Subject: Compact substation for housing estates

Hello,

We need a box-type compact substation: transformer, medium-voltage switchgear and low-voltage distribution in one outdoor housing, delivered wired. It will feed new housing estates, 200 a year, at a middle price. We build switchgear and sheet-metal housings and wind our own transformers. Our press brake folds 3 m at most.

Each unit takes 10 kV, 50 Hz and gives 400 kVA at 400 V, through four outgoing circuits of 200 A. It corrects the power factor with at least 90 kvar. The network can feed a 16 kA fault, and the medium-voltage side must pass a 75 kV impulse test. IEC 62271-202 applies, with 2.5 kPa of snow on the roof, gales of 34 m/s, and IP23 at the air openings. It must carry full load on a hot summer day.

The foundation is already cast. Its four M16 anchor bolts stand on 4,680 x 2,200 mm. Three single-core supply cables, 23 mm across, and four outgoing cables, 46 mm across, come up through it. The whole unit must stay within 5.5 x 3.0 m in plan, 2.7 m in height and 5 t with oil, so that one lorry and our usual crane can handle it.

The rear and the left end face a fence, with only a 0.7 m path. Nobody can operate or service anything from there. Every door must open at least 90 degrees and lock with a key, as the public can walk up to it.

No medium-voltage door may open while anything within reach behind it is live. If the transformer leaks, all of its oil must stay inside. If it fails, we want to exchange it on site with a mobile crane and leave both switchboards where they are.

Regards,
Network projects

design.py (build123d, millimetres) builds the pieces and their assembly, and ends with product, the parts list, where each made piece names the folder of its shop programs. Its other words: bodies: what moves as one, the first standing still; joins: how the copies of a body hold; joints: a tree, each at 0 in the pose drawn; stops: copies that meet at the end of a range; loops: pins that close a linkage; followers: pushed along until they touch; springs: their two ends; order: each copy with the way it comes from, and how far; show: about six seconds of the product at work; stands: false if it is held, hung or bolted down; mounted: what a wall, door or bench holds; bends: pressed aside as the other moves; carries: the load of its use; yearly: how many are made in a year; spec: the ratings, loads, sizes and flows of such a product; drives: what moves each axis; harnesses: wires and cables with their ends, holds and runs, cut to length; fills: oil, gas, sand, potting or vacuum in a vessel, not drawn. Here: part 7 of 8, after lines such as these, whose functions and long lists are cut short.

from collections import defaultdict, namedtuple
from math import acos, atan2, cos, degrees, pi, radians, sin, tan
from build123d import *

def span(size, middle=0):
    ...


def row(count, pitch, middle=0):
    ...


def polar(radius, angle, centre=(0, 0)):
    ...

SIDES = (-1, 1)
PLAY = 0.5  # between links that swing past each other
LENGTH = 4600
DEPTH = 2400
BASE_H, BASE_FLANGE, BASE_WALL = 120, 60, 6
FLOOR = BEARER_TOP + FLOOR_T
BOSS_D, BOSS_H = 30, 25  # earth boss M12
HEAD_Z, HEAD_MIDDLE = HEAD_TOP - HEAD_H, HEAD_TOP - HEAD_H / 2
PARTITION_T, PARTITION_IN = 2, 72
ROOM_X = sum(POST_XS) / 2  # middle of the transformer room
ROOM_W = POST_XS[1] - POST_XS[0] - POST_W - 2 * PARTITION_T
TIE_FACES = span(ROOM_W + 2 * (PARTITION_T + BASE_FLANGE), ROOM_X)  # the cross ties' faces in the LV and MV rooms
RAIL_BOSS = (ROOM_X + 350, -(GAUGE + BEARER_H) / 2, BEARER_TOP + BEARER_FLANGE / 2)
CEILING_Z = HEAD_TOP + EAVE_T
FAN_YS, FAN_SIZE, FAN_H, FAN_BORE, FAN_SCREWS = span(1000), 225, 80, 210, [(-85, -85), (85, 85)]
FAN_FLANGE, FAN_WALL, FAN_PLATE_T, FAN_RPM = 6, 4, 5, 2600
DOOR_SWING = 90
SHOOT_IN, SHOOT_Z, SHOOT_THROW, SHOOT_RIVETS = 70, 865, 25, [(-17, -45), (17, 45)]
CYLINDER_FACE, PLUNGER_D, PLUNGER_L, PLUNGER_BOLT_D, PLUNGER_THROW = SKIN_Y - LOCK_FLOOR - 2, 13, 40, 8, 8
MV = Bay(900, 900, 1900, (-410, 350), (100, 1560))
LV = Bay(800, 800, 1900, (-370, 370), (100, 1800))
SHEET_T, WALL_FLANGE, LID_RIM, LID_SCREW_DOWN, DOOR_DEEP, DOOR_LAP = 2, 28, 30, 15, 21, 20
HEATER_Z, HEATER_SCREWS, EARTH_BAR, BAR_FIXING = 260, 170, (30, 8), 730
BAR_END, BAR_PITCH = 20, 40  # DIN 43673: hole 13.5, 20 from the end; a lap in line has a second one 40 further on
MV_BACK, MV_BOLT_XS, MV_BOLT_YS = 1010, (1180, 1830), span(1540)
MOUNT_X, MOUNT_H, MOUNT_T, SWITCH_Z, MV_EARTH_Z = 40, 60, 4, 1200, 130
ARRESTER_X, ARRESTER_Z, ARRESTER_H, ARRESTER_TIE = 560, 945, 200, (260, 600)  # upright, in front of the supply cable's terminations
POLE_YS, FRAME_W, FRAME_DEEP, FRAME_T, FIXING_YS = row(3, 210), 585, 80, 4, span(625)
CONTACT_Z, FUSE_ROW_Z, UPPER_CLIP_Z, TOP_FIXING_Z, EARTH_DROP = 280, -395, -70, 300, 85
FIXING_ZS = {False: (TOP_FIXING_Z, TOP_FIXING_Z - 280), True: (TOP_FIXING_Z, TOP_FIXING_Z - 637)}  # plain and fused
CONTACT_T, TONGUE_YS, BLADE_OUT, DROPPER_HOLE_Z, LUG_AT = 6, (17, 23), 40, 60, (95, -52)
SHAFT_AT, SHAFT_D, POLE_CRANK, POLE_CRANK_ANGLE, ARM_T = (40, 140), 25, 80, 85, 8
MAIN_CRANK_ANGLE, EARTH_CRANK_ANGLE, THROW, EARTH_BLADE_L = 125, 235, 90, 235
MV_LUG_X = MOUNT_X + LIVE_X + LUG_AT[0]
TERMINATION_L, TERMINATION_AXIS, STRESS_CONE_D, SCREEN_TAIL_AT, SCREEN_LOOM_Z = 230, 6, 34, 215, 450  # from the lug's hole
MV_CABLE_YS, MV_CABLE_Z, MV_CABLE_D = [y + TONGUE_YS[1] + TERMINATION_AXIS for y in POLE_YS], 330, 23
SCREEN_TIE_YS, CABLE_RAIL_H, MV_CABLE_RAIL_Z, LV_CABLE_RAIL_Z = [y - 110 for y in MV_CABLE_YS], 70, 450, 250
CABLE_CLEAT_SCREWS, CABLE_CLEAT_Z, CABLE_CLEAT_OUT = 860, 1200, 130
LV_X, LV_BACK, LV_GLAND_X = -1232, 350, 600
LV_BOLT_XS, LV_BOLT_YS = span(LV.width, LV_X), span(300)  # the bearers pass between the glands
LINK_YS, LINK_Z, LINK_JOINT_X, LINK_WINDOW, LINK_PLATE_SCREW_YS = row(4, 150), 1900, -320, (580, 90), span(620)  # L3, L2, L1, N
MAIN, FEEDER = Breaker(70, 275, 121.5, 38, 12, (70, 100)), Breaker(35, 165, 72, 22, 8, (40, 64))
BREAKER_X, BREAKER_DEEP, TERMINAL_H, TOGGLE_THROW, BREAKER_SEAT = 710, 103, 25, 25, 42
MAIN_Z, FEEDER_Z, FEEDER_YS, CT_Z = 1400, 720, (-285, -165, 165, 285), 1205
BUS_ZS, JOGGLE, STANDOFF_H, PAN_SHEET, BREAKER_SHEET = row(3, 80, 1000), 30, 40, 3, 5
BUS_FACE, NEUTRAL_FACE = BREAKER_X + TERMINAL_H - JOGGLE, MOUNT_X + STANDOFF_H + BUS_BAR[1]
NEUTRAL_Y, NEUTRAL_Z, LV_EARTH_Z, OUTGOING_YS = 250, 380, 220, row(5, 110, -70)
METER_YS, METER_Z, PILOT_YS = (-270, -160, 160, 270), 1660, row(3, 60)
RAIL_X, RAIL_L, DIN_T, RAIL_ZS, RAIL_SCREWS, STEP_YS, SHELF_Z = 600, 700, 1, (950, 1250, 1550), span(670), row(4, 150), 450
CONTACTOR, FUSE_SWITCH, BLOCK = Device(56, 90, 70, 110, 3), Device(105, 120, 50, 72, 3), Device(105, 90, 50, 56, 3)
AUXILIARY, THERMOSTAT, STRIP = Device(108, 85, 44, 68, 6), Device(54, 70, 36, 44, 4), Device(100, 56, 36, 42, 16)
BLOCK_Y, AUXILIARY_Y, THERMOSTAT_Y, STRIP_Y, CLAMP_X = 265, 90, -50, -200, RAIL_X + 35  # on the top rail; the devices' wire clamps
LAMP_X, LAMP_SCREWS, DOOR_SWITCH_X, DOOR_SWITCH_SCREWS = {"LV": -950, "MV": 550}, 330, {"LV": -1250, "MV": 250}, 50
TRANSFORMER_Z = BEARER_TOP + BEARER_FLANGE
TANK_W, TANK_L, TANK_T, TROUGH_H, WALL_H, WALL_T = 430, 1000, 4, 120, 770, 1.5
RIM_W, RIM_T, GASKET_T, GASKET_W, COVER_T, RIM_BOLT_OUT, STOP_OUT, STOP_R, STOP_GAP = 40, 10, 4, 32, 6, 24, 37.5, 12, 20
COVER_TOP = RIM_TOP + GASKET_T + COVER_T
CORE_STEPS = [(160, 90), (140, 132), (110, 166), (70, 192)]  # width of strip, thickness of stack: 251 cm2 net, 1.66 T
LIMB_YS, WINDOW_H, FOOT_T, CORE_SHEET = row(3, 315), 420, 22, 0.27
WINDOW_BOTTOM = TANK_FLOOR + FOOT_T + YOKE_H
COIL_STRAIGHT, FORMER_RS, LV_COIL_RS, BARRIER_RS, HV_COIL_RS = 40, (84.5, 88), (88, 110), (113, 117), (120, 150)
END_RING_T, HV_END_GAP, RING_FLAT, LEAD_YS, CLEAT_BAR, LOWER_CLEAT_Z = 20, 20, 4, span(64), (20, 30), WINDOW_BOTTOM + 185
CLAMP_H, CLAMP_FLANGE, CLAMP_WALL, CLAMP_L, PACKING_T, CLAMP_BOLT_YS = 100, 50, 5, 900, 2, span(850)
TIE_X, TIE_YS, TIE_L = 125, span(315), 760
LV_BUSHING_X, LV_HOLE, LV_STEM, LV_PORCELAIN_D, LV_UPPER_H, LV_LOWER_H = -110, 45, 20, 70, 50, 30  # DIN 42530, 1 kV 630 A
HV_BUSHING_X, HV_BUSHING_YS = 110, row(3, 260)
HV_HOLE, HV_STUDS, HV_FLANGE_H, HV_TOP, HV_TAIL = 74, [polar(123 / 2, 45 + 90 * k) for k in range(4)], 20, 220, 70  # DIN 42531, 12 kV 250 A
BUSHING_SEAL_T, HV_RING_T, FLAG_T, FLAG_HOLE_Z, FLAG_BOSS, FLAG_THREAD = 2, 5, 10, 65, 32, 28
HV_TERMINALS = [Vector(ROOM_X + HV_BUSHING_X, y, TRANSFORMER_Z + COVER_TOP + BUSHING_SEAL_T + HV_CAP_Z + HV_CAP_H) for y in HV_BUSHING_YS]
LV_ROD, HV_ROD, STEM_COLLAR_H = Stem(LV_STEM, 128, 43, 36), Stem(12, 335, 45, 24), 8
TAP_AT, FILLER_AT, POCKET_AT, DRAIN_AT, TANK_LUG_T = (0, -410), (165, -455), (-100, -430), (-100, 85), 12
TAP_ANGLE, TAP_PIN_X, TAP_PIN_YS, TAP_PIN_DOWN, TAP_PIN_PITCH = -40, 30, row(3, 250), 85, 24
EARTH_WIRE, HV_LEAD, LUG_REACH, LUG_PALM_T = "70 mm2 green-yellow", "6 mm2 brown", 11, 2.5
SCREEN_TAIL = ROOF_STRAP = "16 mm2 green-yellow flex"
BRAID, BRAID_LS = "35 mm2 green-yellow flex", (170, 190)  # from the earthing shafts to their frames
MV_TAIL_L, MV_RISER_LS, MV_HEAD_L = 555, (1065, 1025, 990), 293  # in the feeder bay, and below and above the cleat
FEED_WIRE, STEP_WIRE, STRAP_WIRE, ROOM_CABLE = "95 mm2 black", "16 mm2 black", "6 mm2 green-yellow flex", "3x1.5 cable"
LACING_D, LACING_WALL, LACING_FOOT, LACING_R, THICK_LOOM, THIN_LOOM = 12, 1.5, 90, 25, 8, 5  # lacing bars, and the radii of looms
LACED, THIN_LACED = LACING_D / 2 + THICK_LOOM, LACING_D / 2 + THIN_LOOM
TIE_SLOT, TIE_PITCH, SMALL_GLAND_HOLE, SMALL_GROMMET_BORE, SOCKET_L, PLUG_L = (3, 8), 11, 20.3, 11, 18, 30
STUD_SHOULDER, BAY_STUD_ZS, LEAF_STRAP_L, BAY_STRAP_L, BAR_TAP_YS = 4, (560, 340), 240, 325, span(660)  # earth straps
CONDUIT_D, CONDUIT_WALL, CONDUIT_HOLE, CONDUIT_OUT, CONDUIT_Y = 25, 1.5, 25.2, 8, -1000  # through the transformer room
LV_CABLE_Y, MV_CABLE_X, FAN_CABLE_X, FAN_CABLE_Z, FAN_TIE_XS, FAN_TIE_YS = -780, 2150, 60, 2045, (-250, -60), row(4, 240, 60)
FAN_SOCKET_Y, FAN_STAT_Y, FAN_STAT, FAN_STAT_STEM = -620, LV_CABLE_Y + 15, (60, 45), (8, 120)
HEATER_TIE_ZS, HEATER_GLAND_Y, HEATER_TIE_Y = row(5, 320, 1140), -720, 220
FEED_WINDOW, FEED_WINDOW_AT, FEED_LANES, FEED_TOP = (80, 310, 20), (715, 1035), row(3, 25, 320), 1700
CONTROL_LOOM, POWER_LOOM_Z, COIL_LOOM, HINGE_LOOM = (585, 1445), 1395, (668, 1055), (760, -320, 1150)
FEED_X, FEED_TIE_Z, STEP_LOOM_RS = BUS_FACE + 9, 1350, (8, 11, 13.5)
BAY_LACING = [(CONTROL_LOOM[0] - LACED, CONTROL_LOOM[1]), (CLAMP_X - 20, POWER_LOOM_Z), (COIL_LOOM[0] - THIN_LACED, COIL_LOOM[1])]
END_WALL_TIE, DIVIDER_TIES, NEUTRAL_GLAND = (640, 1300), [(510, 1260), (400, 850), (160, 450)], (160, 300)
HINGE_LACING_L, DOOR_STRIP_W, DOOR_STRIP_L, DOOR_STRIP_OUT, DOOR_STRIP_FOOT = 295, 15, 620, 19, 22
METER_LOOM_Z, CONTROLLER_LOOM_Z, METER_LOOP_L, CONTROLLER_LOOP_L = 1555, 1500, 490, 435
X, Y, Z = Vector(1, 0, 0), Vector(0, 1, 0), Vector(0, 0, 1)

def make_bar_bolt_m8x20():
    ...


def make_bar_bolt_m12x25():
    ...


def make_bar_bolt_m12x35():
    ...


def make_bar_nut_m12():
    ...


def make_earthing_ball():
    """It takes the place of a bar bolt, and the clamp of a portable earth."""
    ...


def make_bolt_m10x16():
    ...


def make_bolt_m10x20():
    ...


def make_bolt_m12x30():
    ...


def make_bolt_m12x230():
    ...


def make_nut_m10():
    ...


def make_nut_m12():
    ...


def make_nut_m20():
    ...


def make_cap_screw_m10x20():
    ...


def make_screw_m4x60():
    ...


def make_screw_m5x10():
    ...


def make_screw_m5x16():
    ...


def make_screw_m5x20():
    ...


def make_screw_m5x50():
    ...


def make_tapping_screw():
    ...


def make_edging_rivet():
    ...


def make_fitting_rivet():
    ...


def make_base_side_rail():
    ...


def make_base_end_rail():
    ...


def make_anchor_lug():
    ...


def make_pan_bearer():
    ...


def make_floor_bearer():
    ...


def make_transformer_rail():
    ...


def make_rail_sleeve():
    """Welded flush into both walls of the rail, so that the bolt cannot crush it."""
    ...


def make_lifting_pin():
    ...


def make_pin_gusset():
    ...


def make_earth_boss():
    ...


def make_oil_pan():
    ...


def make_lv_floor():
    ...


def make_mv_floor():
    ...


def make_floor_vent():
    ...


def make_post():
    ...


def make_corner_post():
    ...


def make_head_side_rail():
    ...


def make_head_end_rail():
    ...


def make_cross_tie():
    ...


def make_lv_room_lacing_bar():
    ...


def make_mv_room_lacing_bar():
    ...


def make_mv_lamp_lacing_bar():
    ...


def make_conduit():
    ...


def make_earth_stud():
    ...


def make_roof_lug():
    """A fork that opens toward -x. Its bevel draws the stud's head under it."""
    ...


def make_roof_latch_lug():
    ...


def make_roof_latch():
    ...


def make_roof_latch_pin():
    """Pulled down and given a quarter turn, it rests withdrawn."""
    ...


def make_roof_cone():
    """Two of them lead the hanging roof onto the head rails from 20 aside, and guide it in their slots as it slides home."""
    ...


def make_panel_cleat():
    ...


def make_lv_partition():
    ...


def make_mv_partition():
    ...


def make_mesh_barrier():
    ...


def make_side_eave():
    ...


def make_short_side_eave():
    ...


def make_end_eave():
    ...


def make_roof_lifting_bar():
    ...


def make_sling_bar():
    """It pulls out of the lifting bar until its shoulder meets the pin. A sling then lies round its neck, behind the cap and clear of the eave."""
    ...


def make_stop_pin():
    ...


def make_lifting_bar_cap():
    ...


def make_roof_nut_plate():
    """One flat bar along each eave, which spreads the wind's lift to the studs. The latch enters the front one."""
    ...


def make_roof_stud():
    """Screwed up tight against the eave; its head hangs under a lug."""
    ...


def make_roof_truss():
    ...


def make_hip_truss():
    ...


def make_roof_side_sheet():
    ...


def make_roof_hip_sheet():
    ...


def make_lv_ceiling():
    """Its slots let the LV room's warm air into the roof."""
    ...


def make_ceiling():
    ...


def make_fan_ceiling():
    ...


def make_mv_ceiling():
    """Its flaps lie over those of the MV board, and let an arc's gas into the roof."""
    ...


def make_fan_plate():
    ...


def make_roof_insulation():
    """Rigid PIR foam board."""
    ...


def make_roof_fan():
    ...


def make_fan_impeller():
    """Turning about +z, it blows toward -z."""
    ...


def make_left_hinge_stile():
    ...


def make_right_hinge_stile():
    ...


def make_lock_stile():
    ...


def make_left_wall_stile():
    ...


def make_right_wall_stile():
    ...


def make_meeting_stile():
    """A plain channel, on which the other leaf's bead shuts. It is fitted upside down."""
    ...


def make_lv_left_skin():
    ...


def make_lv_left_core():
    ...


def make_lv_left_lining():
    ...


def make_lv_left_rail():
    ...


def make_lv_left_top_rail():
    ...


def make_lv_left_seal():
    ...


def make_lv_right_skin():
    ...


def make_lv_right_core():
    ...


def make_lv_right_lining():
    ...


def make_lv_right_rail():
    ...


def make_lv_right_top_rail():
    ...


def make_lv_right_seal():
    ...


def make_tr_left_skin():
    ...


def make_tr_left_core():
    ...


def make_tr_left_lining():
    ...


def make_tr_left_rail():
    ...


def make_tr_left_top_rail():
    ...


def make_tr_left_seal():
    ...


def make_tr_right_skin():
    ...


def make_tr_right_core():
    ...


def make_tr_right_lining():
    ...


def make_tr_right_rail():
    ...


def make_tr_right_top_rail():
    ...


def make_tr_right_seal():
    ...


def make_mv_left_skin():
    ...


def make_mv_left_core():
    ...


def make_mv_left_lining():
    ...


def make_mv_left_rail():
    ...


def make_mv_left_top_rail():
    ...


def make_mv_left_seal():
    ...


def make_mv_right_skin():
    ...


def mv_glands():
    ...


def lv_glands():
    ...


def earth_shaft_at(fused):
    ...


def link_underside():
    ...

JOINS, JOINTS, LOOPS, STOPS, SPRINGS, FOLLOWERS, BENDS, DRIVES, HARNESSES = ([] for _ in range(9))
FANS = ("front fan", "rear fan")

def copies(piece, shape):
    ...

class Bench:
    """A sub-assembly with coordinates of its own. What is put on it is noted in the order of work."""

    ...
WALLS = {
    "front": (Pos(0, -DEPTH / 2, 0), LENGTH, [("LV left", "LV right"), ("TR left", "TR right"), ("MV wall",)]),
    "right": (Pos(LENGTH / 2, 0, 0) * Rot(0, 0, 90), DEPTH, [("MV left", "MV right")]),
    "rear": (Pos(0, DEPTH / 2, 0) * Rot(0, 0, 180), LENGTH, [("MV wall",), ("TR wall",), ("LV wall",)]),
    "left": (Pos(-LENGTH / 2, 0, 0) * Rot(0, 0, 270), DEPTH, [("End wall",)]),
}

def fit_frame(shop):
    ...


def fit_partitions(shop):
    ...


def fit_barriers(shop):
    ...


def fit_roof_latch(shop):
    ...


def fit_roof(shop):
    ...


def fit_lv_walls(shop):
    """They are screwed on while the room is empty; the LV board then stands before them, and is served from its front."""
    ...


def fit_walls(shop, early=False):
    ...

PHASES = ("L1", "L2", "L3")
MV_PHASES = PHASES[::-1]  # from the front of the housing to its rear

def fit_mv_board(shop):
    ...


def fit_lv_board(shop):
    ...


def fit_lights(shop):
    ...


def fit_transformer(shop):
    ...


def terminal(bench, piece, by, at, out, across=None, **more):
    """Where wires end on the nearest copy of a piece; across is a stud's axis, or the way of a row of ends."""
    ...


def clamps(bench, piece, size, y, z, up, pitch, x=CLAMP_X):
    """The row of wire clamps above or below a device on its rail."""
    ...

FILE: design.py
class Loom:
    """A harness. Its ends and ties have names; corners are points of its bench."""

    def __init__(self, bench, name, after, radius=25, sheathed=False):
        self.bench, self.radius, self.sheathed = bench, radius, sheathed
        self.ends, self.holds, self.runs, self.wires, self.cables = {}, {}, [], [], []
        HARNESSES.append({"name": name, "after": after, "ends": self.ends, "holds": self.holds, "runs": self.runs, "wires": self.wires, "cables": self.cables})

    def end(self, name, words):
        self.ends[name] = words
        return name

    def tie(self, piece, at, along):
        """A cable tie on the nearest copy of a piece, or a loose breakout if there is no piece."""
        name = f"t{len(self.holds) + 1}"
        self.holds[name] = {**({"tie": self.bench.find(piece, at)} if piece else {}), "at": self.bench.point(*at), "along": self.bench.way(along)}
        return name

    def dress(self, start, *way, slack=0, **more):
        """Runs round the corners, from one end or tie to the next. Single wires keep the shape that they are bent to."""
        corners = []
        for item in way:
            if not isinstance(item, str):
                corners.append(self.bench.point(*item))
                continue
            sides = [{**self.ends, **self.holds}[name] for name in (start, item)]
            points = [Vector(p) for p in (sides[0]["at"], *corners, sides[1]["at"])]
            legs = [b - a for a, b in zip(points, points[1:])]
            turns = [radians(a.get_angle(b)) for a, b in zip(legs, legs[1:])]
            lugs = sum(LUG_REACH for side in sides if side.get("by", "").startswith("ring"))
            length = sum(leg.length for leg in legs) - sum(self.radius * (2 * tan(angle / 2) - angle) for angle in turns) - lugs
            self.runs.append({"via": [start, round(length) + slack, *corners, item], "dressed": not self.sheathed, **more})
            start, corners = item, []

    def wire(self, net, size, amps, *pins):
        """From pin to pin, as a daisy chain."""
        self.wires.extend([net, a, b, size, amps] for a, b in zip(pins, pins[1:]))

    def cable(self, net, amps, start, end, first=1):
        """Live, neutral and earth."""
        cores = [[name, str(first + k), str(1 + k), colour, amps * (name != "PE")] for k, (name, colour) in enumerate(((net, "brown"), ("N", "blue"), ("PE", "green-yellow")))]
        self.cables.append({"kind": ROOM_CABLE, "from": start, "to": end, "cores": cores})


def dressed(bench, name, start, corners, end, nets, size, amps=0, radius=40, after=None):
    """Wires of one size between two ends."""
    loom = Loom(bench, name, after, radius)
    loom.dress(loom.end("a", start), *corners, loom.end("b", end))
    for k, net in enumerate(nets, 1):
        loom.wire(net, size, amps, f"a.{k}", f"b.{k}")


def earth_strap(door, fixed, moving, length, after, size=STRAP_WIRE):
    loom = Loom(SHOP, f"Earth strap {door}", after)
    loom.runs.append([loom.end("frame", fixed), length, loom.end("door", moving)])
    loom.wire("PE", size, 0, "frame.1", "door.1")


def wire_mv_cables(shop):
    lug_x, lug_z, low = MV_BACK + MV_LUG_X, FLOOR + SWITCH_Z + FUSE_ROW_Z + LUG_AT[1], FLOOR + MV_CABLE_Z
    wall = ROOM_X + ROOM_W / 2
    riser = wall - CABLE_CLEAT_OUT - MV_CABLE_D / 2 - PLAY
    for phase, gland, cap, length in zip(MV_PHASES, MV_CABLE_YS, HV_TERMINALS, MV_RISER_LS):
        lane, y = MV.width / 2 + gland, cap.Y
        way = [[lug_x - 50, lane, low + 50], [lug_x - 170, lane, low], [MV_BACK, lane, low], "wall", length, [riser, lane - 60, low + 170], [riser, y + 60, CABLE_CLEAT_Z - 200]]
        HARNESSES.append({
            "name": f"MV cable {phase}", "after": shop.find("Cable termination", cap),
            "ends": {"fuse": terminal(shop, "Cable termination", "screw", (lug_x, lane, lug_z - TERMINATION_L), -Z, fitted_in_place=True),
                     "bushing": terminal(shop, "Cable termination", "screw", cap + Vector(TERMINATION_L, 0, TERMINATION_AXIS), X, fitted_in_place=True)},
            "holds": {"wall": {"by": shop.find("Grommet", (wall, lane, low)), "at": [wall, lane, low], "along": [1, 0, 0]},
                      "cleat": {"tie": "Cable bracket-1", "at": [riser, y, CABLE_CLEAT_Z], "along": [0, 0, 1]}},
            "runs": [["fuse", MV_TAIL_L, *way, "cleat", MV_HEAD_L, "bushing"]],
            "cables": [{"kind": "1x35 screened XLPE cable 8.7/15 kV", "d": MV_CABLE_D, "from": "fuse", "to": "bushing", "cores": [[f"HV {phase}", "1", "1", "red", 23]]}]})


def wire_screens(shop):
    """The MV cables' screens are earthed at the feeder's end only. Their three tails share a lug."""
    feeder = shop.at(Pos(MV_BACK, MV.width / 2, FLOOR))
    loom, back, z = Loom(feeder, "Screen tails", "@feeder switch", 30), SHEET_T + THICK_LOOM, SWITCH_Z + FUSE_ROW_Z + LUG_AT[1] - SCREEN_TAIL_AT
    ties = [loom.tie("MV board back", (SHEET_T + r, at, SCREEN_LOOM_Z), Y) for at, r in zip(SCREEN_TIE_YS, (THICK_LOOM, THICK_LOOM - 1, THIN_LOOM))]
    x, y = MOUNT_X + EARTH_BAR[1], -BAR_FIXING / 2
    bar = loom.end("bar", terminal(feeder, "Bar bolt M8x20", "ring M8", (x, y, MV_EARTH_Z), Z, X, mm2=50))
    loom.dress(*ties[::-1], (back, y, SCREEN_LOOM_Z), (back, y, MV_EARTH_Z + 200), (x + 6, y, MV_EARTH_Z + 90), bar)
    for phase, lane, tie in zip(MV_PHASES, MV_CABLE_YS, ties):
        tail = loom.end(phase, terminal(feeder, "Cable termination", "lead", (MV_LUG_X - STRESS_CONE_D / 2, lane, z), -X))
        loom.dress(tail, (MV_LUG_X - 70, lane, z), (MV_LUG_X - 170, lane - 40, SCREEN_LOOM_Z), (back + 12, lane - 40, SCREEN_LOOM_Z), tie)
        loom.wire("PE", SCREEN_TAIL, 0, f"{tail}.1", "bar.1")


def wire_mv_board(shop):
    incomer, feeder = (shop.at(Pos(MV_BACK, y, FLOOR)) for y in span(MV.width))
    for phase, y in zip(MV_PHASES, POLE_YS):
        lug = terminal(incomer, "Bar bolt M12x35", "ring M12", (MV_LUG_X, y + TONGUE_YS[0], SWITCH_Z + LUG_AT[1]), X, -Y)  # the tongue's other face takes the cable
        stud = terminal(incomer, "Surge arrester", "ring M10", (ARRESTER_X, y, ARRESTER_Z + ARRESTER_H), -X, Z)
        way = [(MV_LUG_X + 70, y + TONGUE_YS[0] - 5, SWITCH_Z + LUG_AT[1]), (ARRESTER_X - 70, y, ARRESTER_Z + ARRESTER_H + 5)]
        dressed(incomer, f"Arrester lead {phase}", lug, way, stud, [f"MV {phase}"], "25 mm2 black", after="@incomer switch")
    for bench, side, name in zip((incomer, feeder), SIDES, ("Incomer", "Feeder")):
        bond_earth_bar(bench, name, side, MV_EARTH_Z, (MV_BOLT_XS[0] - MV_BACK, side * (MV_BOLT_YS[1] - MV.width / 2)))
        switch, (x, z) = bench.at(Pos(MOUNT_X, 0, SWITCH_Z)), earth_shaft_at(side > 0)
        foot = terminal(switch, "Cap screw M10x20", "ring M10", (FRAME_T, FIXING_YS[1], FIXING_ZS[side > 0][1]), Y, X)
        braid = Loom(switch, f"{name} earthing braid", foot["on"])
        braid.runs.append([braid.end("frame", foot), BRAID_LS[side > 0], braid.end("shaft", terminal(switch, "Earthing shaft", "weld", (x, FIXING_YS[1], z + SHAFT_D / 2), Z + X))])
        braid.wire("PE", BRAID, 0, "frame.1", "shaft.1")
    x, y = MOUNT_X + EARTH_BAR[1], BAR_FIXING / 2
    earth, z, (tie_x, tie_z), wall = Loom(incomer, "Arrester earth", "@incomer switch", 40), ARRESTER_Z - 15, ARRESTER_TIE, (MV.width - SHEET_T) / 2 - 7
    earth.dress(earth.end("rail", terminal(incomer, "Mounting rail", "weld", (ARRESTER_X - MOUNT_H / 2, y, z), -X)), (ARRESTER_X - 110, y, z), (tie_x, wall, tie_z + 100),
                earth.tie("MV divider", (tie_x, wall, tie_z), Z), (tie_x, wall, tie_z - 100), (x + 6, y, MV_EARTH_Z + 150),
                earth.end("bar", terminal(incomer, "Bar bolt M8x20", "ring M8", (x, y, MV_EARTH_Z), Z, X)))
    earth.wire("PE", EARTH_WIRE, 0, "rail.1", "bar.1")


def bond_earth_bar(bench, name, side, z, bolt):
    """From a board's earth bar to the nearest of the bolts that hold the board on the base."""
    x, y = MOUNT_X + EARTH_BAR[1], side * BAR_FIXING / 2
    bar, base = terminal(bench, "Bar bolt M8x20", "ring M8", (x, y, z), -Z, X), terminal(bench, "Bolt M10x16", "ring M10", (*bolt, SHEET_T), -X, Z)
    way = [(x + 7, y, z - 45), (x + 30, bolt[1], SHEET_T + 8)]
    dressed(bench, f"{name} earth", bar, way, {**base, "after": base["on"]}, ["PE"], EARTH_WIRE, after=bar["on"])


def wire_transformer(shop):
    unit = shop.at(Pos(ROOM_X, 0, TRANSFORMER_Z))
    face, middle, collar = COIL_STRAIGHT / 2 + HV_COIL_RS[1], WINDOW_BOTTOM + WINDOW_H / 2, COVER_TOP + BUSHING_SEAL_T - HV_TAIL - STEM_COLLAR_H
    top, bottom, out, cleat_z = middle + 150, middle - 150, face - RING_FLAT + CLEAT_BAR[0] + 3, WINDOW_BOTTOM + WINDOW_H - CLEAT_BAR[1] / 2

    def taped(*at):
        return {"by": "tape", "on": unit.find("Lead cleat", at), "at": unit.point(*at), "along": [0, 0, 1]}

    def lead(name, nets, start, below, above, end, radius=14, **holds):
        """From a winding up past the cleats, to which it is taped."""
        loom = Loom(unit, name, "@tank cover", radius)
        loom.holds.update(holds, cleat=taped(*below[-1][:2], cleat_z))
        loom.dress(loom.end("a", start), *below, "cleat", *above, loom.end("b", end))
        for n, net in enumerate(nets, 1):
            loom.wire(net, HV_LEAD, 13.3, f"a.{n}", f"b.{n}")

    for k, (phase, limb, y) in enumerate(zip(MV_PHASES, LIMB_YS, HV_BUSHING_YS)):
        lead(f"Line lead {phase}", [f"HV {phase}"], terminal(unit, "HV winding", "lead", (face, limb, top), X), [(out, limb, top)],
             [(out, limb, collar - 130), (HV_BUSHING_X, y, collar - 60)], terminal(unit, "HV stem", "solder", (HV_BUSHING_X, y, collar), -Z))
        onward = (k + 1) % 3
        to, lane, side = HV_BUSHING_YS[onward], out + RING_FLAT + (0 if onward else 16), -1 if onward else 1
        rise = LIMB_YS[onward] + side * 80
        brace = Vector(out + RING_FLAT, (limb + rise) / 2 - side * 30, LOWER_CLEAT_Z)
        under, over = ([brace + Z * s * 25, (lane, brace.Y - s * side * 40, brace.Z + s * 50)] for s in SIDES)
        lead(f"Delta link {phase}", [f"HV {MV_PHASES[onward]}"], terminal(unit, "HV winding", "lead", (face, limb, bottom), X),
             [(lane, limb, bottom), *under[::-1], "brace", *over, (lane, rise, top - 50), (out, rise, top)], [(out, rise, collar - 130), (HV_BUSHING_X, to + side * 8, collar - 45)],
             terminal(unit, "HV stem", "solder", (HV_BUSHING_X, to + side * 8, collar), -Z), brace=taped(*brace))
        root, riser = (polar(HV_COIL_RS[1] + gap, TAP_ANGLE, (COIL_STRAIGHT / 2, limb)) for gap in (0, 30))
        pins = (TAP_PIN_X, TAP_PIN_YS[k], COVER_TOP - COVER_T - TAP_PIN_DOWN)
        lead(f"Tap leads {phase}", [f"{phase} tap {n}" for n in range(2, 8)], terminal(unit, "HV winding", "lead", (*root, middle), Vector(polar(1, TAP_ANGLE)), Z, pitch=6),
             [(*riser, middle)], [(*riser, pins[2]), (TAP_PIN_X + 45, *pins[1:])], terminal(unit, "Tap switch", "solder", pins, X, Y, pitch=TAP_PIN_PITCH), 25)
    x, y, z = -TIE_X, LIMB_YS[2] + 55, WINDOW_BOTTOM + WINDOW_H + CLAMP_H
    dressed(unit, "Core earth", terminal(unit, "Core yoke", "weld", (-CORE_STEPS[0][1] / 2, y, z + 50), -X), [(x, y, z + 50)],
            terminal(unit, "Yoke clamp", "weld", (x, y, z), Z), ["PE"], STRAP_WIRE, radius=25, after="Yoke clamp-4")
    tank = terminal(unit, "Bar bolt M12x25", "ring M12", (-DRAIN_AT[0], -TANK_L / 2 - TANK_T - BOSS_H, DRAIN_AT[1]), X, -Y)
    x, y, z = RAIL_BOSS
    base = terminal(shop, "Bar bolt M12x25", "ring M12", (x, y - BOSS_H, z), Z, -Y)
    dressed(shop, "Tank earth", tank, [(x - 60, tank["at"][1] - 7, tank["at"][2]), (x, y - BOSS_H - 7, z + 80)], base, ["PE"], EARTH_WIRE, after=base["on"])


def wire_capacitor_feed(left, right):
    """From the distribution bars to the block, and on to the steps' fuses and the auxiliary breakers."""
    top, last = RAIL_ZS[2], "@din rail-3"
    for phase, z, lane, y in zip(PHASES, BUS_ZS, FEED_LANES, row(3, 35, BLOCK_Y)):
        lug = terminal(right, "Bar bolt M8x20", "ring M8", (BUS_FACE, -BAR_FIXING / 2, z), -Y, X, mm2=95)  # tubular lug 95-8
        feed = Loom(left, f"Capacitor feed {phase}", lug["on"], 42)
        feed.dress(feed.end("bar", lug), (FEED_X, lane, z), feed.tie("Feed tie plate", (FEED_X, lane, FEED_TIE_Z), Z), (FEED_X, lane, FEED_TOP),
                   (CLAMP_X, y, FEED_TOP), feed.end("block", clamps(left, "Distribution block", BLOCK, y, top, 1, 35)))
        feed.wire(phase, FEED_WIRE, 146, "bar.1", "block.1")
    steps, z = Loom(left, "Step fuses", last), POWER_LOOM_Z
    ties = [steps.tie("Bay lacing bar", (BAY_LACING[1][0] + LACING_D / 2 + r, y + 75, z), Y) for y, r in zip(STEP_YS, STEP_LOOM_RS)]
    steps.dress(steps.end("block", clamps(left, "Distribution block", BLOCK, BLOCK_Y, top, -1, 8.5)), fork := steps.tie(None, (CLAMP_X, BLOCK_Y, z + 45), Z))
    steps.dress(fork, (CLAMP_X, BLOCK_Y, z), *ties[::-1])
    for k, y in enumerate(STEP_YS):
        fuses = steps.end(f"F{k + 1}", clamps(left, "Capacitor fuse switch", FUSE_SWITCH, y, RAIL_ZS[1], 1, 35))
        steps.dress(*([ties[k], (CLAMP_X, y, z)] if k < len(ties) else [fork]), fuses)
        for n, phase in enumerate(PHASES):
            steps.wire(phase, STEP_WIRE, 36, f"block.{4 * n + k + 1}", f"{fuses}.{n + 1}")
    x = RAIL_X + 15
    dressed(left, "Auxiliary supply", clamps(left, "Distribution block", BLOCK, BLOCK_Y, top, 1, 35, x), [(x, BLOCK_Y, FEED_TOP - 20), (CLAMP_X, AUXILIARY_Y, FEED_TOP - 20)],
            clamps(left, "Auxiliary breaker", AUXILIARY, AUXILIARY_Y, top, 1, 18), PHASES, "6 mm2 black", 2, 25, after=last)


def wire_controls(bay):
    """Both bays' small wiring, in the capacitor bay's coordinates."""
    loom, top, (x, z), wall = Loom(bay, "Controls", "@breaker bay door"), RAIL_ZS[2], CONTROL_LOOM, (LV.width - SHEET_T) / 2 - THICK_LOOM + 1
    live, neutral, earth, current = "1.5 mm2 brown flex", "1.5 mm2 blue flex", "2.5 mm2 green-yellow flex", "2.5 mm2 black flex"
    trunk = [loom.tie("Bay lacing bar", (x, y, z), Y) for y in (STRIP_Y - 95, THERMOSTAT_Y - 70, AUXILIARY_Y + 75, BLOCK_Y + 50)]
    (hinge_x, hinge_y, hinge_z), door_x = HINGE_LOOM, LV.depth + DOOR_DEEP - SHEET_T - DOOR_STRIP_OUT - THICK_LOOM
    hinges = [loom.tie("Hinge lacing bar", (hinge_x, middle + hinge_y, hinge_z), Y) for middle in (0, LV.width)]
    loom.dress(*trunk)
    for tie, name, piece, size, y, pitch in ((trunk[0], "X1", "Terminal strip", STRIP, STRIP_Y - 35, 6.2), (trunk[1], "X2", "Terminal strip", STRIP, STRIP_Y + 20, 6.2),
                                             (trunk[1], "B", "Thermostat", THERMOSTAT, THERMOSTAT_Y - 10, 10), (trunk[2], "Q", "Auxiliary breaker", AUXILIARY, AUXILIARY_Y + 9, 18)):
        loom.dress(tie, (CLAMP_X, y, z), loom.end(name, clamps(bay, piece, size, y, top, -1, pitch)))

    # Down the end wall, to the contactors' coils
    (side_x, side_z), (coil_x, coil_z) = END_WALL_TIE, COIL_LOOM
    side = loom.tie("LV end wall", (side_x, -wall, side_z), Z)
    loom.dress(trunk[0], (x, 50 - wall, z), (side_x, -wall, z), side)
    ties = [loom.tie("Bay lacing bar", (coil_x, y - 55, coil_z), Y) for y in STEP_YS]
    loom.dress(hinges[0], (hinge_x, -wall, hinge_z), (coil_x, -wall, hinge_z - 25), (coil_x, -wall, coil_z), *ties)
    for k, (tie, y) in enumerate(zip(ties, STEP_YS), 1):
        loom.dress(tie, (coil_x, y, coil_z), loom.end(f"K{k}", clamps(bay, "Capacitor contactor", CONTACTOR, y, RAIL_ZS[0], 1, 20, coil_x)))
        loom.wire(f"STEP {k}", live, 0.1, f"PFC.{4 + k}", f"K{k}.1")

    # Down the divider, to the heater and the neutral and earth bars
    down, (gland_x, gland_z), tap = [loom.tie("LV divider", (u, wall, v), Z) for u, v in DIVIDER_TIES], NEUTRAL_GLAND, LV.width + BAR_TAP_YS[0]
    loom.dress(trunk[-1], (x, wall - 10, z), (x, wall, z - 60), (DIVIDER_TIES[0][0], wall, z - 130), *down)
    loom.dress(down[-1], (gland_x, wall - 20, HEATER_Z + 120), (20, HEATER_TIE_Y + 70, HEATER_Z),
               loom.tie("LV board back", (SHEET_T + THIN_LOOM, HEATER_TIE_Y, HEATER_Z), Y), loom.end("E", heater_clamps(bay, 1)))
    fork = loom.tie(None, (gland_x, LV.width / 2 + 25, gland_z), Y)
    loom.dress(down[-1], (gland_x, wall - 45, gland_z + 60), (gland_x, wall - 45, gland_z), fork)
    for name, face, height, up in (("N", NEUTRAL_FACE, NEUTRAL_Z, -1), ("PE", MOUNT_X + EARTH_BAR[1], LV_EARTH_Z, 1)):
        loom.dress(fork, (gland_x, tap, gland_z), (face + 4, tap, height + up * 60), loom.end(name, terminal(bay, "Bar bolt M8x20", "ring M8", (face, tap, height), Z * up, X)))

    # To each door's hinge, and across it in spiral wrap
    loom.dress(side, (side_x + 15, -wall, hinge_z), (hinge_x, -wall, hinge_z), hinges[0])
    loom.dress(down[0], (DIVIDER_TIES[0][0], wall - 12, hinge_z), (FEED_WINDOW_AT[0] - 25, wall - 12, hinge_z), (hinge_x, wall + 55, hinge_z), hinges[1])
    ties = [loom.tie("Door lacing strip", (door_x, y, CONTROLLER_LOOM_Z), Y) for y in (-260, -70)]
    loom.runs.append({"via": [hinges[0], CONTROLLER_LOOP_L, ties[0]], "cover": "spiral"})
    loom.dress(*ties, (door_x, 0, CONTROLLER_LOOM_Z), loom.end("PFC", terminal(bay, "Power factor controller", "ferrule", (door_x, 0, METER_Z - 69), -Z, Y, pitch=7.5)))
    on_door = sorted([*zip(METER_YS, ("A1", "A2", "A3", "V"), [*["Ammeter"] * 3, "Voltmeter"]), *zip(PILOT_YS, ("H1", "H2", "H3"), ["Pilot lamp"] * 3)])
    ties = [loom.tie("Door lacing strip", (door_x, LV.width + y - 30, METER_LOOM_Z), Y) for y, *_ in on_door]
    loom.runs.append({"via": [hinges[1], METER_LOOP_L, ties[0]], "cover": "spiral"})
    loom.dress(*ties)
    for tie, (y, name, piece) in zip(ties, on_door):
        at = (door_x, LV.width + y, METER_Z - (11 if piece == "Pilot lamp" else 46))
        loom.dress(tie, (*at[:2], METER_LOOM_Z), loom.end(name, terminal(bay, piece, "ferrule", at, -Z, Y, pitch=8)))

    # Under the current transformers
    poles, back = row(3, MAIN.pitch, LV.width), LV.width + hinge_y - 45
    ties = [loom.tie(piece, (hinge_x + LACED - THIN_LACED, y - 50, hinge_z), Y) for piece, y in zip(("Hinge lacing bar", None), poles)]
    loom.dress(hinges[1], *[(hinge_x, back + dy, hinge_z - dz) for dy, dz in ((0, 0), (0, 55), (110, 55), (190, 0))], *ties)
    for k, (tie, y) in enumerate(zip((*ties, ties[1]), poles), 1):
        loom.dress(tie, (hinge_x, y, hinge_z), loom.end(f"T{k}", terminal(bay, "Current transformer", "ferrule", (hinge_x, y, CT_Z - 20), -Z, Y, pitch=12)))
        loom.wire(f"I{k}", current, 5, f"T{k}.1", f"A{k}.1")
        loom.wire(f"U{k}", live, 0.1, f"Q.{k}", f"H{k}.1", *[f"V.{k}"] * (k < 3))
    loom.wire("I1 CONTROLLER", current, 5, "A1.2", "PFC.3")
    loom.wire("PE", current, 5, "PFC.4", "T1.2", "T2.2", "T3.2", "A3.2", "A2.2")  # the secondaries' star point, earthed once
    loom.wire("PE", earth, 0, "X1.3", "PFC.4")
    loom.wire("N", "4 mm2 blue", 2, "N.1", "X2.1")
    loom.wire("PE", "4 mm2 green-yellow", 0, "PE.1", "X2.2")
    loom.wire("CONTROL", live, 0.5, "Q.4", "PFC.1")
    loom.wire("LIGHT", live, 0.1, "Q.5", "X2.3")
    dressed(bay, "Thermostat supply", clamps(bay, "Auxiliary breaker", AUXILIARY, AUXILIARY_Y - 45, top, -1, 18), [(CLAMP_X, y, z + 20) for y in (AUXILIARY_Y - 45, THERMOSTAT_Y + 15)],
            clamps(bay, "Thermostat", THERMOSTAT, THERMOSTAT_Y + 15, top, -1, 10), ["CLIMATE"], live, 1.3, 20, after="@din rail-3")
    loom.wire("HEAT", live, 0.9, "B.1", "X2.4")
    loom.wire("CLIMATE", live, 0.4, "B.2", "X2.5")
    loom.wire("N", neutral, 0.1, "X2.6", "H1.2", "H2.2", "H3.2")
    loom.wire("N", neutral, 0.1, "X1.1", "PFC.2")
    loom.wire("N", neutral, 0.4, "X1.2", "K1.2", "K2.2", "K3.2", "K4.2")
    for k, (net, size) in enumerate((("HEAT", live), ("N", neutral), ("PE", earth))):
        loom.wire(net, size, 0.45 * (net != "PE"), f"X2.{7 + k}", f"E.{1 + k}")


def heater_clamps(bench, side):
    return terminal(bench, "Heater", "ferrule", (25, side * (HEATER_SCREWS / 2 - 15), HEATER_Z), Y * side, Z, pitch=8)


def wire_rooms(shop):
    """The 230 V cables from the LV board's terminal strip to lamps, fans and the MV heater."""
    loom, z = Loom(shop, "Rooms", "Door switch-2", 45, sheathed=True), HEAD_MIDDLE
    x, y, bay = LV_X - LV.width / 2 + STRIP_Y, LV_BACK - CLAMP_X, shop.at(Pos(LV_X - LV.width / 2, LV_BACK, FLOOR) * Rot(0, 0, -90))
    lv = [loom.tie("LV room lacing bar", (at, LV_CABLE_Y, z), X) for at in (x + 80, DOOR_SWITCH_X["LV"] - 180, LAMP_X["LV"] - 150, TIE_FACES[0] - 300)]
    mv = [loom.tie("MV room lacing bar", (at, CONDUIT_Y, z - THIN_LACED), X) for at in (TIE_FACES[1] + 150, TIE_FACES[1] + 450, MV_CABLE_X - 420, MV_CABLE_X - 75)]
    end = [loom.tie("MV lamp lacing bar", (MV_CABLE_X, at, z), Y) for at in row(4, 350, -400)]
    loom.dress(loom.end("X", clamps(bay, "Terminal strip", STRIP, STRIP_Y, RAIL_ZS[2], 1, 6.2)), (x, y, FLOOR + LV.height), (x, y - 90, z - 10),
               (x, LV_CABLE_Y + 60, z), lv[0], slack=-10, cover="ties")
    loom.dress(*lv, cover="ties")
    loom.dress(lv[-1], (TIE_FACES[0] - 230, LV_CABLE_Y, z), (TIE_FACES[0] - 90, CONDUIT_Y, z), (TIE_FACES[1] + 40, CONDUIT_Y, z),
               (TIE_FACES[1] + 110, CONDUIT_Y, z - THIN_LACED), mv[0], **{"in": "Conduit-1", "dressed": True})
    loom.dress(*mv, (MV_CABLE_X, CONDUIT_Y, z), *end)
    for k, (room, side, tie, inward, bends) in enumerate((("LV", "front", lv[1], DEPTH / 2 + LV_CABLE_Y, (110, 110)), ("MV", "right", end[-1], LENGTH / 2 - MV_CABLE_X, (95, 55)))):
        wall, at, face = shop.at(WALLS[side][0]), DOOR_SWITCH_X[room], BASE_FLANGE + 18
        supply, onward = (terminal(wall, "Door switch", "ferrule", (at + s * 15, face, z), X * s, Z, pitch=6) for s in SIDES)
        loom.dress(tie, wall.point(at - bends[0], inward, z), wall.point(at - bends[1], face, z), loom.end(f"{room} switch", supply))
        loom.cable("LIGHT", 0.05, "X", f"{room} switch", 1 + 3 * k)
        lamp = Loom(wall, f"{room} lamp", "Door switch-2", sheathed=True)
        lamp.dress(lamp.end("switch", onward), lamp.end("lamp", terminal(wall, "Room lamp", "ferrule", (LAMP_X[room] - LAMP_SCREWS / 2 + 15, face, z), -X, Z, pitch=6)))
        lamp.cable(f"{room} LAMP", 0.05, "switch", "lamp")

    face, low = ROOM_X + ROOM_W / 2 + PARTITION_T + 4, FLOOR + HEATER_Z
    down = [loom.tie("MV partition", (face, CONDUIT_Y, at), Z) for at in HEATER_TIE_ZS[::-1]]
    loom.dress(mv[0], (TIE_FACES[1] + 220, CONDUIT_Y - 30, z - THIN_LACED), (TIE_FACES[1] + 220, CONDUIT_Y - 30, z - 110), (face, CONDUIT_Y, z - 290), *down,
               (face + 10, CONDUIT_Y + 70, low + 20), (face + 25, HEATER_GLAND_Y, low), (MV_BACK, HEATER_GLAND_Y, low), (MV_BACK + 55, HEATER_GLAND_Y, low),
               (MV_BACK + 25, HEATER_GLAND_Y + 120, low), loom.end("heater", heater_clamps(shop.at(Pos(MV_BACK, -MV.width / 2, FLOOR)), -1)))
    loom.cable("HEAT", 0.45, "X", "heater", 7)

    # The fans leave with the roof, so their cable parts at a plug
    face, under = ROOM_X - ROOM_W / 2, CEILING_Z - THIN_LOOM
    box, out_y = face - PARTITION_T - FAN_STAT[1], 2 * FAN_STAT_Y - LV_CABLE_Y
    supply, onward = (terminal(shop, "Fan thermostat", "ferrule", (box, at, FAN_CABLE_Z), -X, Y, pitch=5) for at in (LV_CABLE_Y, out_y))
    loom.dress(lv[-1], (TIE_FACES[0] - 200, LV_CABLE_Y + 25, z - 15), (box - 105, LV_CABLE_Y, FAN_CABLE_Z), loom.end("fans", supply))
    loom.cable("CLIMATE", 0.4, "X", "fans", 10)
    switched = Loom(shop, "Fan supply", "Door switch-2", 50, sheathed=True)
    switched.dress(switched.end("thermostat", onward), (box - 100, out_y, FAN_CABLE_Z), (box - 100, FAN_SOCKET_Y, FAN_CABLE_Z),
                   switched.end("socket", terminal(shop, "Fan socket", "ferrule", (face - SOCKET_L, FAN_SOCKET_Y, FAN_CABLE_Z), -X, Y, pitch=5)))
    switched.cable("FAN", 0.4, "thermostat", "socket")
    fans = Loom(shop, "Fans", "Roof fan-2")
    across = [fans.tie("Ceiling", (at, FAN_YS[0], under), X) for at in FAN_TIE_XS]
    along = [fans.tie("Fan ceiling", (FAN_CABLE_X, at, under), Y) for at in FAN_TIE_YS]
    plug = fans.end("plug", terminal(shop, "Fan socket", "M12 power 3", (face + SOCKET_L, FAN_SOCKET_Y, FAN_CABLE_Z), X, after="@roof"))
    fans.dress(plug, (face + 110, FAN_SOCKET_Y, FAN_CABLE_Z), (face + 110, FAN_YS[0], under), across[0], slack=-PLUG_L, cover="sleeve")
    fans.dress(*across, (FAN_CABLE_X, FAN_YS[0], under), *along, cover="sleeve")
    for k, (tie, at) in enumerate(zip((across[-1], along[-1]), FAN_YS), 1):
        motor = fans.end(f"M{k}", terminal(shop, "Roof fan", "ferrule", (ROOM_X - FAN_BORE / 2 - FAN_WALL, at, CEILING_Z - 30), -X, Z, pitch=6))
        fans.dress(tie, (FAN_CABLE_X, at, CEILING_Z - 30), motor, cover="sleeve")
        for n, (net, colour) in enumerate((("FAN", "brown"), ("N", "blue"), ("PE", "green-yellow")), 1):
            fans.wire(net, f"0.75 mm2 {colour}", 0.2 * (net != "PE"), f"plug.{n}", f"{motor}.{n}")

def wire_lv_board(shop):
    left, right = (shop.at(Pos(LV_X, LV_BACK, FLOOR) * Rot(0, 0, -90) * Pos(0, y, 0)) for y in span(LV.width))
    bond_earth_bar(right, "LV board", 1, LV_EARTH_Z, (LV_BACK - LV_BOLT_YS[1], LV_BOLT_XS[1] - LV_X - LV.width / 2))
    x, y = NEUTRAL_FACE, -BAR_FIXING / 2
    neutral = terminal(right, "Bar bolt M8x20", "ring M8", (x, y, NEUTRAL_Z), -Z, X)
    earth = terminal(right, "Bar bolt M8x20", "ring M8", (MOUNT_X + EARTH_BAR[1], y, LV_EARTH_Z), Z, X)
    dressed(right, "Neutral earth link", neutral, [(x + 7, y, NEUTRAL_Z - 45), (MOUNT_X + EARTH_BAR[1] + 7, y, LV_EARTH_Z + 45)], earth, ["PE"], EARTH_WIRE, after=neutral["on"])
    wire_capacitor_feed(left, right)
    wire_controls(left)
    for k, y in enumerate(STEP_YS, 1):
        fuses = clamps(left, "Capacitor fuse switch", FUSE_SWITCH, y, RAIL_ZS[1], -1, 35)
        line, load = (clamps(left, "Capacitor contactor", CONTACTOR, y, RAIL_ZS[0], up, 17) for up in (1, -1))
        can = terminal(left, "Capacitor", "ferrule", (RAIL_X, y, SHELF_Z + 265), Z, Y, pitch=17)
        dressed(left, f"Step {k} supply", fuses, [], line, [f"F{k} {phase}" for phase in PHASES], STEP_WIRE, 36, after="@din rail-3")
        dressed(left, f"Step {k} load", load, [], can, [f"C{k} {phase}" for phase in PHASES], STEP_WIRE, 36, after="@din rail-3")


# Order of work. Each weldment is painted or plated once its last seam is made.
SHOP = Bench()
for stage in (fit_frame, fit_partitions, fit_mv_board, fit_lv_walls, fit_lv_board, fit_transformer, fit_walls, fit_barriers, fit_lights, fit_roof_latch,
              fit_roof, wire_transformer, wire_mv_cables, wire_screens, wire_mv_board, wire_lv_board, wire_rooms):
    stage(SHOP)


def in_all_rooms(**moves):
    return {f"{room} {joint.replace('_', ' ')}": value for room in ("LV", "TR", "MV") for joint, value in moves.items()}


SHOW = [
    {"move": in_all_rooms(lock_cover=120), "seconds": 0.4},
    {"move": in_all_rooms(cylinder=PLUNGER_THROW), "seconds": 0.2},
    {"move": in_all_rooms(lock=90), "seconds": 0.4},
    {"move": in_all_rooms(right_door=DOOR_SWING), "seconds": 1},
    {"move": in_all_rooms(top_bolt=SHOOT_THROW, bottom_bolt=SHOOT_THROW), "seconds": 0.3},
    {"move": {"LV left door": DOOR_SWING, "MV left door": DOOR_SWING}, "seconds": 1},
    {"move": {fan: 1080 for fan in FANS}, "seconds": 0.8, "steady": True},
    {"move": {"main breaker": TOGGLE_THROW}, "seconds": 0.3},
    *({"move": {f"{bay} main shaft": THROW / 2, f"{bay} crank tube": THROW / 2}, "seconds": 0.6} for bay in ("feeder", "incomer")),
    {"move": {"feeder earthing lever": THROW, "feeder latch": 90, "breaker bay latch": 90}, "seconds": 0.6},
    {"move": {"feeder door": 90, "breaker bay door": 90}, "seconds": 1},
]

COVER_FACE, LV_DOOR_Y = TRANSFORMER_Z + COVER_TOP, LV_BACK - LV.depth - DOOR_DEEP
MATES = [
    ["Fuse clip-1", "HV clips 292"],
    ["MV fuse-1", "HV fuse 292"],
    ["DIN rail-1", "DIN rail"],
    ["MV busbar-1", "bar end 40"],
    ["Link bar L1-1", "bar end 50", [LINK_JOINT_X + BAR_PITCH, LINK_YS[2], FLOOR + link_underside()], [0, 0, -1]],
    ["Tank cover-1", "tank hole 1/630", [ROOM_X + LV_BUSHING_X, LINK_YS[0], COVER_FACE], [0, 0, 1]],
    ["Tank cover-1", "tank hole 24/250", [ROOM_X + HV_BUSHING_X, HV_BUSHING_YS[0], COVER_FACE], [0, 0, 1]],
    ["MV board floor-1", "gland hole M40", [MV_BACK + MV_LUG_X, mv_glands()[0][1], FLOOR + SHEET_T], [0, 0, 1]],
    ["LV board floor-1", "gland hole M63", [LV_X + lv_glands()[-1][1], LV_BACK - LV_GLAND_X, FLOOR + SHEET_T], [0, 0, 1]],
    ["Breaker bay door-1", "cutout 96", [LV_X + LV.width / 2 + METER_YS[0], LV_DOOR_Y, FLOOR + METER_Z], [0, -1, 0]],
    ["Breaker bay door-1", "22 mm hole", [LV_X + LV.width / 2 + PILOT_YS[0], LV_DOOR_Y, FLOOR + METER_Z], [0, -1, 0]],
    ["Capacitor bay door-1", "cutout 144", [LV_X - LV.width / 2, LV_DOOR_Y, FLOOR + METER_Z], [0, -1, 0]],
]

if __name__ == "__main__":
    assembly = Compound(children=[
        *copies("Bolt M10x16", make_bolt_m10x16()),  # Bolt M10x16
        *copies("Bolt M10x20", make_bolt_m10x20()),  # Bolt M10x20
        *copies("Bolt M12x30", make_bolt_m12x30()),  # Bolt M12x30
        *copies("Bolt M12x230", make_bolt_m12x230()),  # Bolt M12x230
        *copies("Nut M10", make_nut_m10()),  # Nut M10
        *copies("Nut M12", make_nut_m12()),  # Nut M12
        *copies("Nut M20", make_nut_m20()),  # Nut M20
        *copies("Bar bolt M8x20", make_bar_bolt_m8x20()),  # Bar bolt M8x20
        *copies("Bar bolt M12x25", make_bar_bolt_m12x25()),  # Bar bolt M12x25
        *copies("Bar bolt M12x35", make_bar_bolt_m12x35()),  # Bar bolt M12x35
        *copies("Bar nut M12", make_bar_nut_m12()),  # Bar nut M12
        *copies("Earthing ball", make_earthing_ball()),  # Earthing ball
        *copies("Cap screw M10x20", make_cap_screw_m10x20()),  # Cap screw M10x20
        *copies("Screw M4x60", make_screw_m4x60()),  # Screw M4x60
        *copies("Screw M5x10", make_screw_m5x10()),  # Screw M5x10
        *copies("Screw M5x16", make_screw_m5x16()),  # Screw M5x16
        *copies("Screw M5x20", make_screw_m5x20()),  # Screw M5x20
        *copies("Screw M5x50", make_screw_m5x50()),  # Screw M5x50
        *copies("Tapping screw", make_tapping_screw()),  # Tapping screw
        *copies("Edging rivet", make_edging_rivet()),  # Edging rivet
        *copies("Fitting rivet", make_fitting_rivet()),  # Fitting rivet
        *copies("Base side rail", make_base_side_rail()),  # Base side rail
        *copies("Base end rail", make_base_end_rail()),  # Base end rail
        *copies("Anchor lug", make_anchor_lug()),  # Anchor lug
        *copies("Pan bearer", make_pan_bearer()),  # Pan bearer
        *copies("Floor bearer", make_floor_bearer()),  # Floor bearer
        *copies("Transformer rail", make_transformer_rail()),  # Transformer rail
        *copies("Rail sleeve", make_rail_sleeve()),  # Rail sleeve
        *copies("Lifting pin", make_lifting_pin()),  # Lifting pin
        *copies("Pin gusset", make_pin_gusset()),  # Pin gusset
        *copies("Earth boss", make_earth_boss()),  # Earth boss
        *copies("Oil pan", make_oil_pan()),  # Oil pan
        *copies("LV floor", make_lv_floor()),  # LV floor
        *copies("MV floor", make_mv_floor()),  # MV floor
        *copies("Floor vent", make_floor_vent()),  # Floor vent
        *copies("Post", make_post()),  # Post
        *copies("Corner post", make_corner_post()),  # Corner post
        *copies("Head side rail", make_head_side_rail()),  # Head side rail
        *copies("Head end rail", make_head_end_rail()),  # Head end rail
        *copies("Cross tie", make_cross_tie()),  # Cross tie
        *copies("LV room lacing bar", make_lv_room_lacing_bar()),  # LV room lacing bar
        *copies("MV room lacing bar", make_mv_room_lacing_bar()),  # MV room lacing bar
        *copies("MV lamp lacing bar", make_mv_lamp_lacing_bar()),  # MV lamp lacing bar
        *copies("Conduit", make_conduit()),  # Conduit
        *copies("Earth stud", make_earth_stud()),  # Earth stud
        *copies("Roof lug", make_roof_lug()),  # Roof lug
        *copies("Roof latch lug", make_roof_latch_lug()),  # Roof latch lug
        *copies("Roof latch", make_roof_latch()),  # Roof latch
        *copies("Roof latch pin", make_roof_latch_pin()),  # Roof latch pin
        *copies("Roof cone", make_roof_cone()),  # Roof cone
        *copies("Panel cleat", make_panel_cleat()),  # Panel cleat
        *copies("LV partition", make_lv_partition()),  # LV partition
        *copies("MV partition", make_mv_partition()),  # MV partition
        *copies("Mesh barrier", make_mesh_barrier()),  # Mesh barrier
        *copies("Side eave", make_side_eave()),  # Side eave
        *copies("Short side eave", make_short_side_eave()),  # Short side eave
        *copies("End eave", make_end_eave()),  # End eave
        *copies("Roof lifting bar", make_roof_lifting_bar()),  # Roof lifting bar
        *copies("Sling bar", make_sling_bar()),  # Sling bar
        *copies("Stop pin", make_stop_pin()),  # Stop pin
        *copies("Lifting bar cap", make_lifting_bar_cap()),  # Lifting bar cap
        *copies("Roof nut plate", make_roof_nut_plate()),  # Roof nut plate
        *copies("Roof stud", make_roof_stud()),  # Roof stud
        *copies("Roof truss", make_roof_truss()),  # Roof truss
        *copies("Hip truss", make_hip_truss()),  # Hip truss
        *copies("Roof side sheet", make_roof_side_sheet()),  # Roof side sheet
        *copies("Roof hip sheet", make_roof_hip_sheet()),  # Roof hip sheet
        *copies("LV ceiling", make_lv_ceiling()),  # LV ceiling
        *copies("Ceiling", make_ceiling()),  # Ceiling
        *copies("Fan ceiling", make_fan_ceiling()),  # Fan ceiling
        *copies("MV ceiling", make_mv_ceiling()),  # MV ceiling
        *copies("Fan plate", make_fan_plate()),  # Fan plate
        *copies("Roof insulation", make_roof_insulation()),  # Roof insulation
        *copies("Roof fan", make_roof_fan()),  # Roof fan
        *copies("Fan impeller", make_fan_impeller()),  # Fan impeller
        *copies("Left hinge stile", make_left_hinge_stile()),  # Left hinge stile
        *copies("Right hinge stile", make_right_hinge_stile()),  # Right hinge stile
        *copies("Lock stile", make_lock_stile()),  # Lock stile
        *copies("Left wall stile", make_left_wall_stile()),  # Left wall stile
        *copies("Right wall stile", make_right_wall_stile()),  # Right wall stile
        *copies("Meeting stile", make_meeting_stile()),  # Meeting stile
        *copies("LV left skin", make_lv_left_skin()),  # LV left skin
        *copies("LV left core", make_lv_left_core()),  # LV left core
        *copies("LV left lining", make_lv_left_lining()),  # LV left lining
        *copies("LV left rail", make_lv_left_rail()),  # LV left rail
        *copies("LV left top rail", make_lv_left_top_rail()),  # LV left top rail
        *copies("LV left seal", make_lv_left_seal()),  # LV left seal
        *copies("LV right skin", make_lv_right_skin()),  # LV right skin
        *copies("LV right core", make_lv_right_core()),  # LV right core
        *copies("LV right lining", make_lv_right_lining()),  # LV right lining
        *copies("LV right rail", make_lv_right_rail()),  # LV right rail
        *copies("LV right top rail", make_lv_right_top_rail()),  # LV right top rail
        *copies("LV right seal", make_lv_right_seal()),  # LV right seal
        *copies("TR left skin", make_tr_left_skin()),  # TR left skin
        *copies("TR left core", make_tr_left_core()),  # TR left core
        *copies("TR left lining", make_tr_left_lining()),  # TR left lining
        *copies("TR left rail", make_tr_left_rail()),  # TR left rail
        *copies("TR left top rail", make_tr_left_top_rail()),  # TR left top rail
        *copies("TR left seal", make_tr_left_seal()),  # TR left seal
        *copies("TR right skin", make_tr_right_skin()),  # TR right skin
        *copies("TR right core", make_tr_right_core()),  # TR right core
        *copies("TR right lining", make_tr_right_lining()),  # TR right lining
        *copies("TR right rail", make_tr_right_rail()),  # TR right rail
        *copies("TR right top rail", make_tr_right_top_rail()),  # TR right top rail
        *copies("TR right seal", make_tr_right_seal()),  # TR right seal
        *copies("MV left skin", make_mv_left_skin()),  # MV left skin
        *copies("MV left core", make_mv_left_core()),  # MV left core
        *copies("MV left lining", make_mv_left_lining()),  # MV left lining
        *copies("MV left rail", make_mv_left_rail()),  # MV left rail
        *copies("MV left top rail", make_mv_left_top_rail()),  # MV left top rail
        *copies("MV left seal", make_mv_left_seal()),  # MV left seal
        *copies("MV right skin", make_mv_right_skin()),  # MV right skin
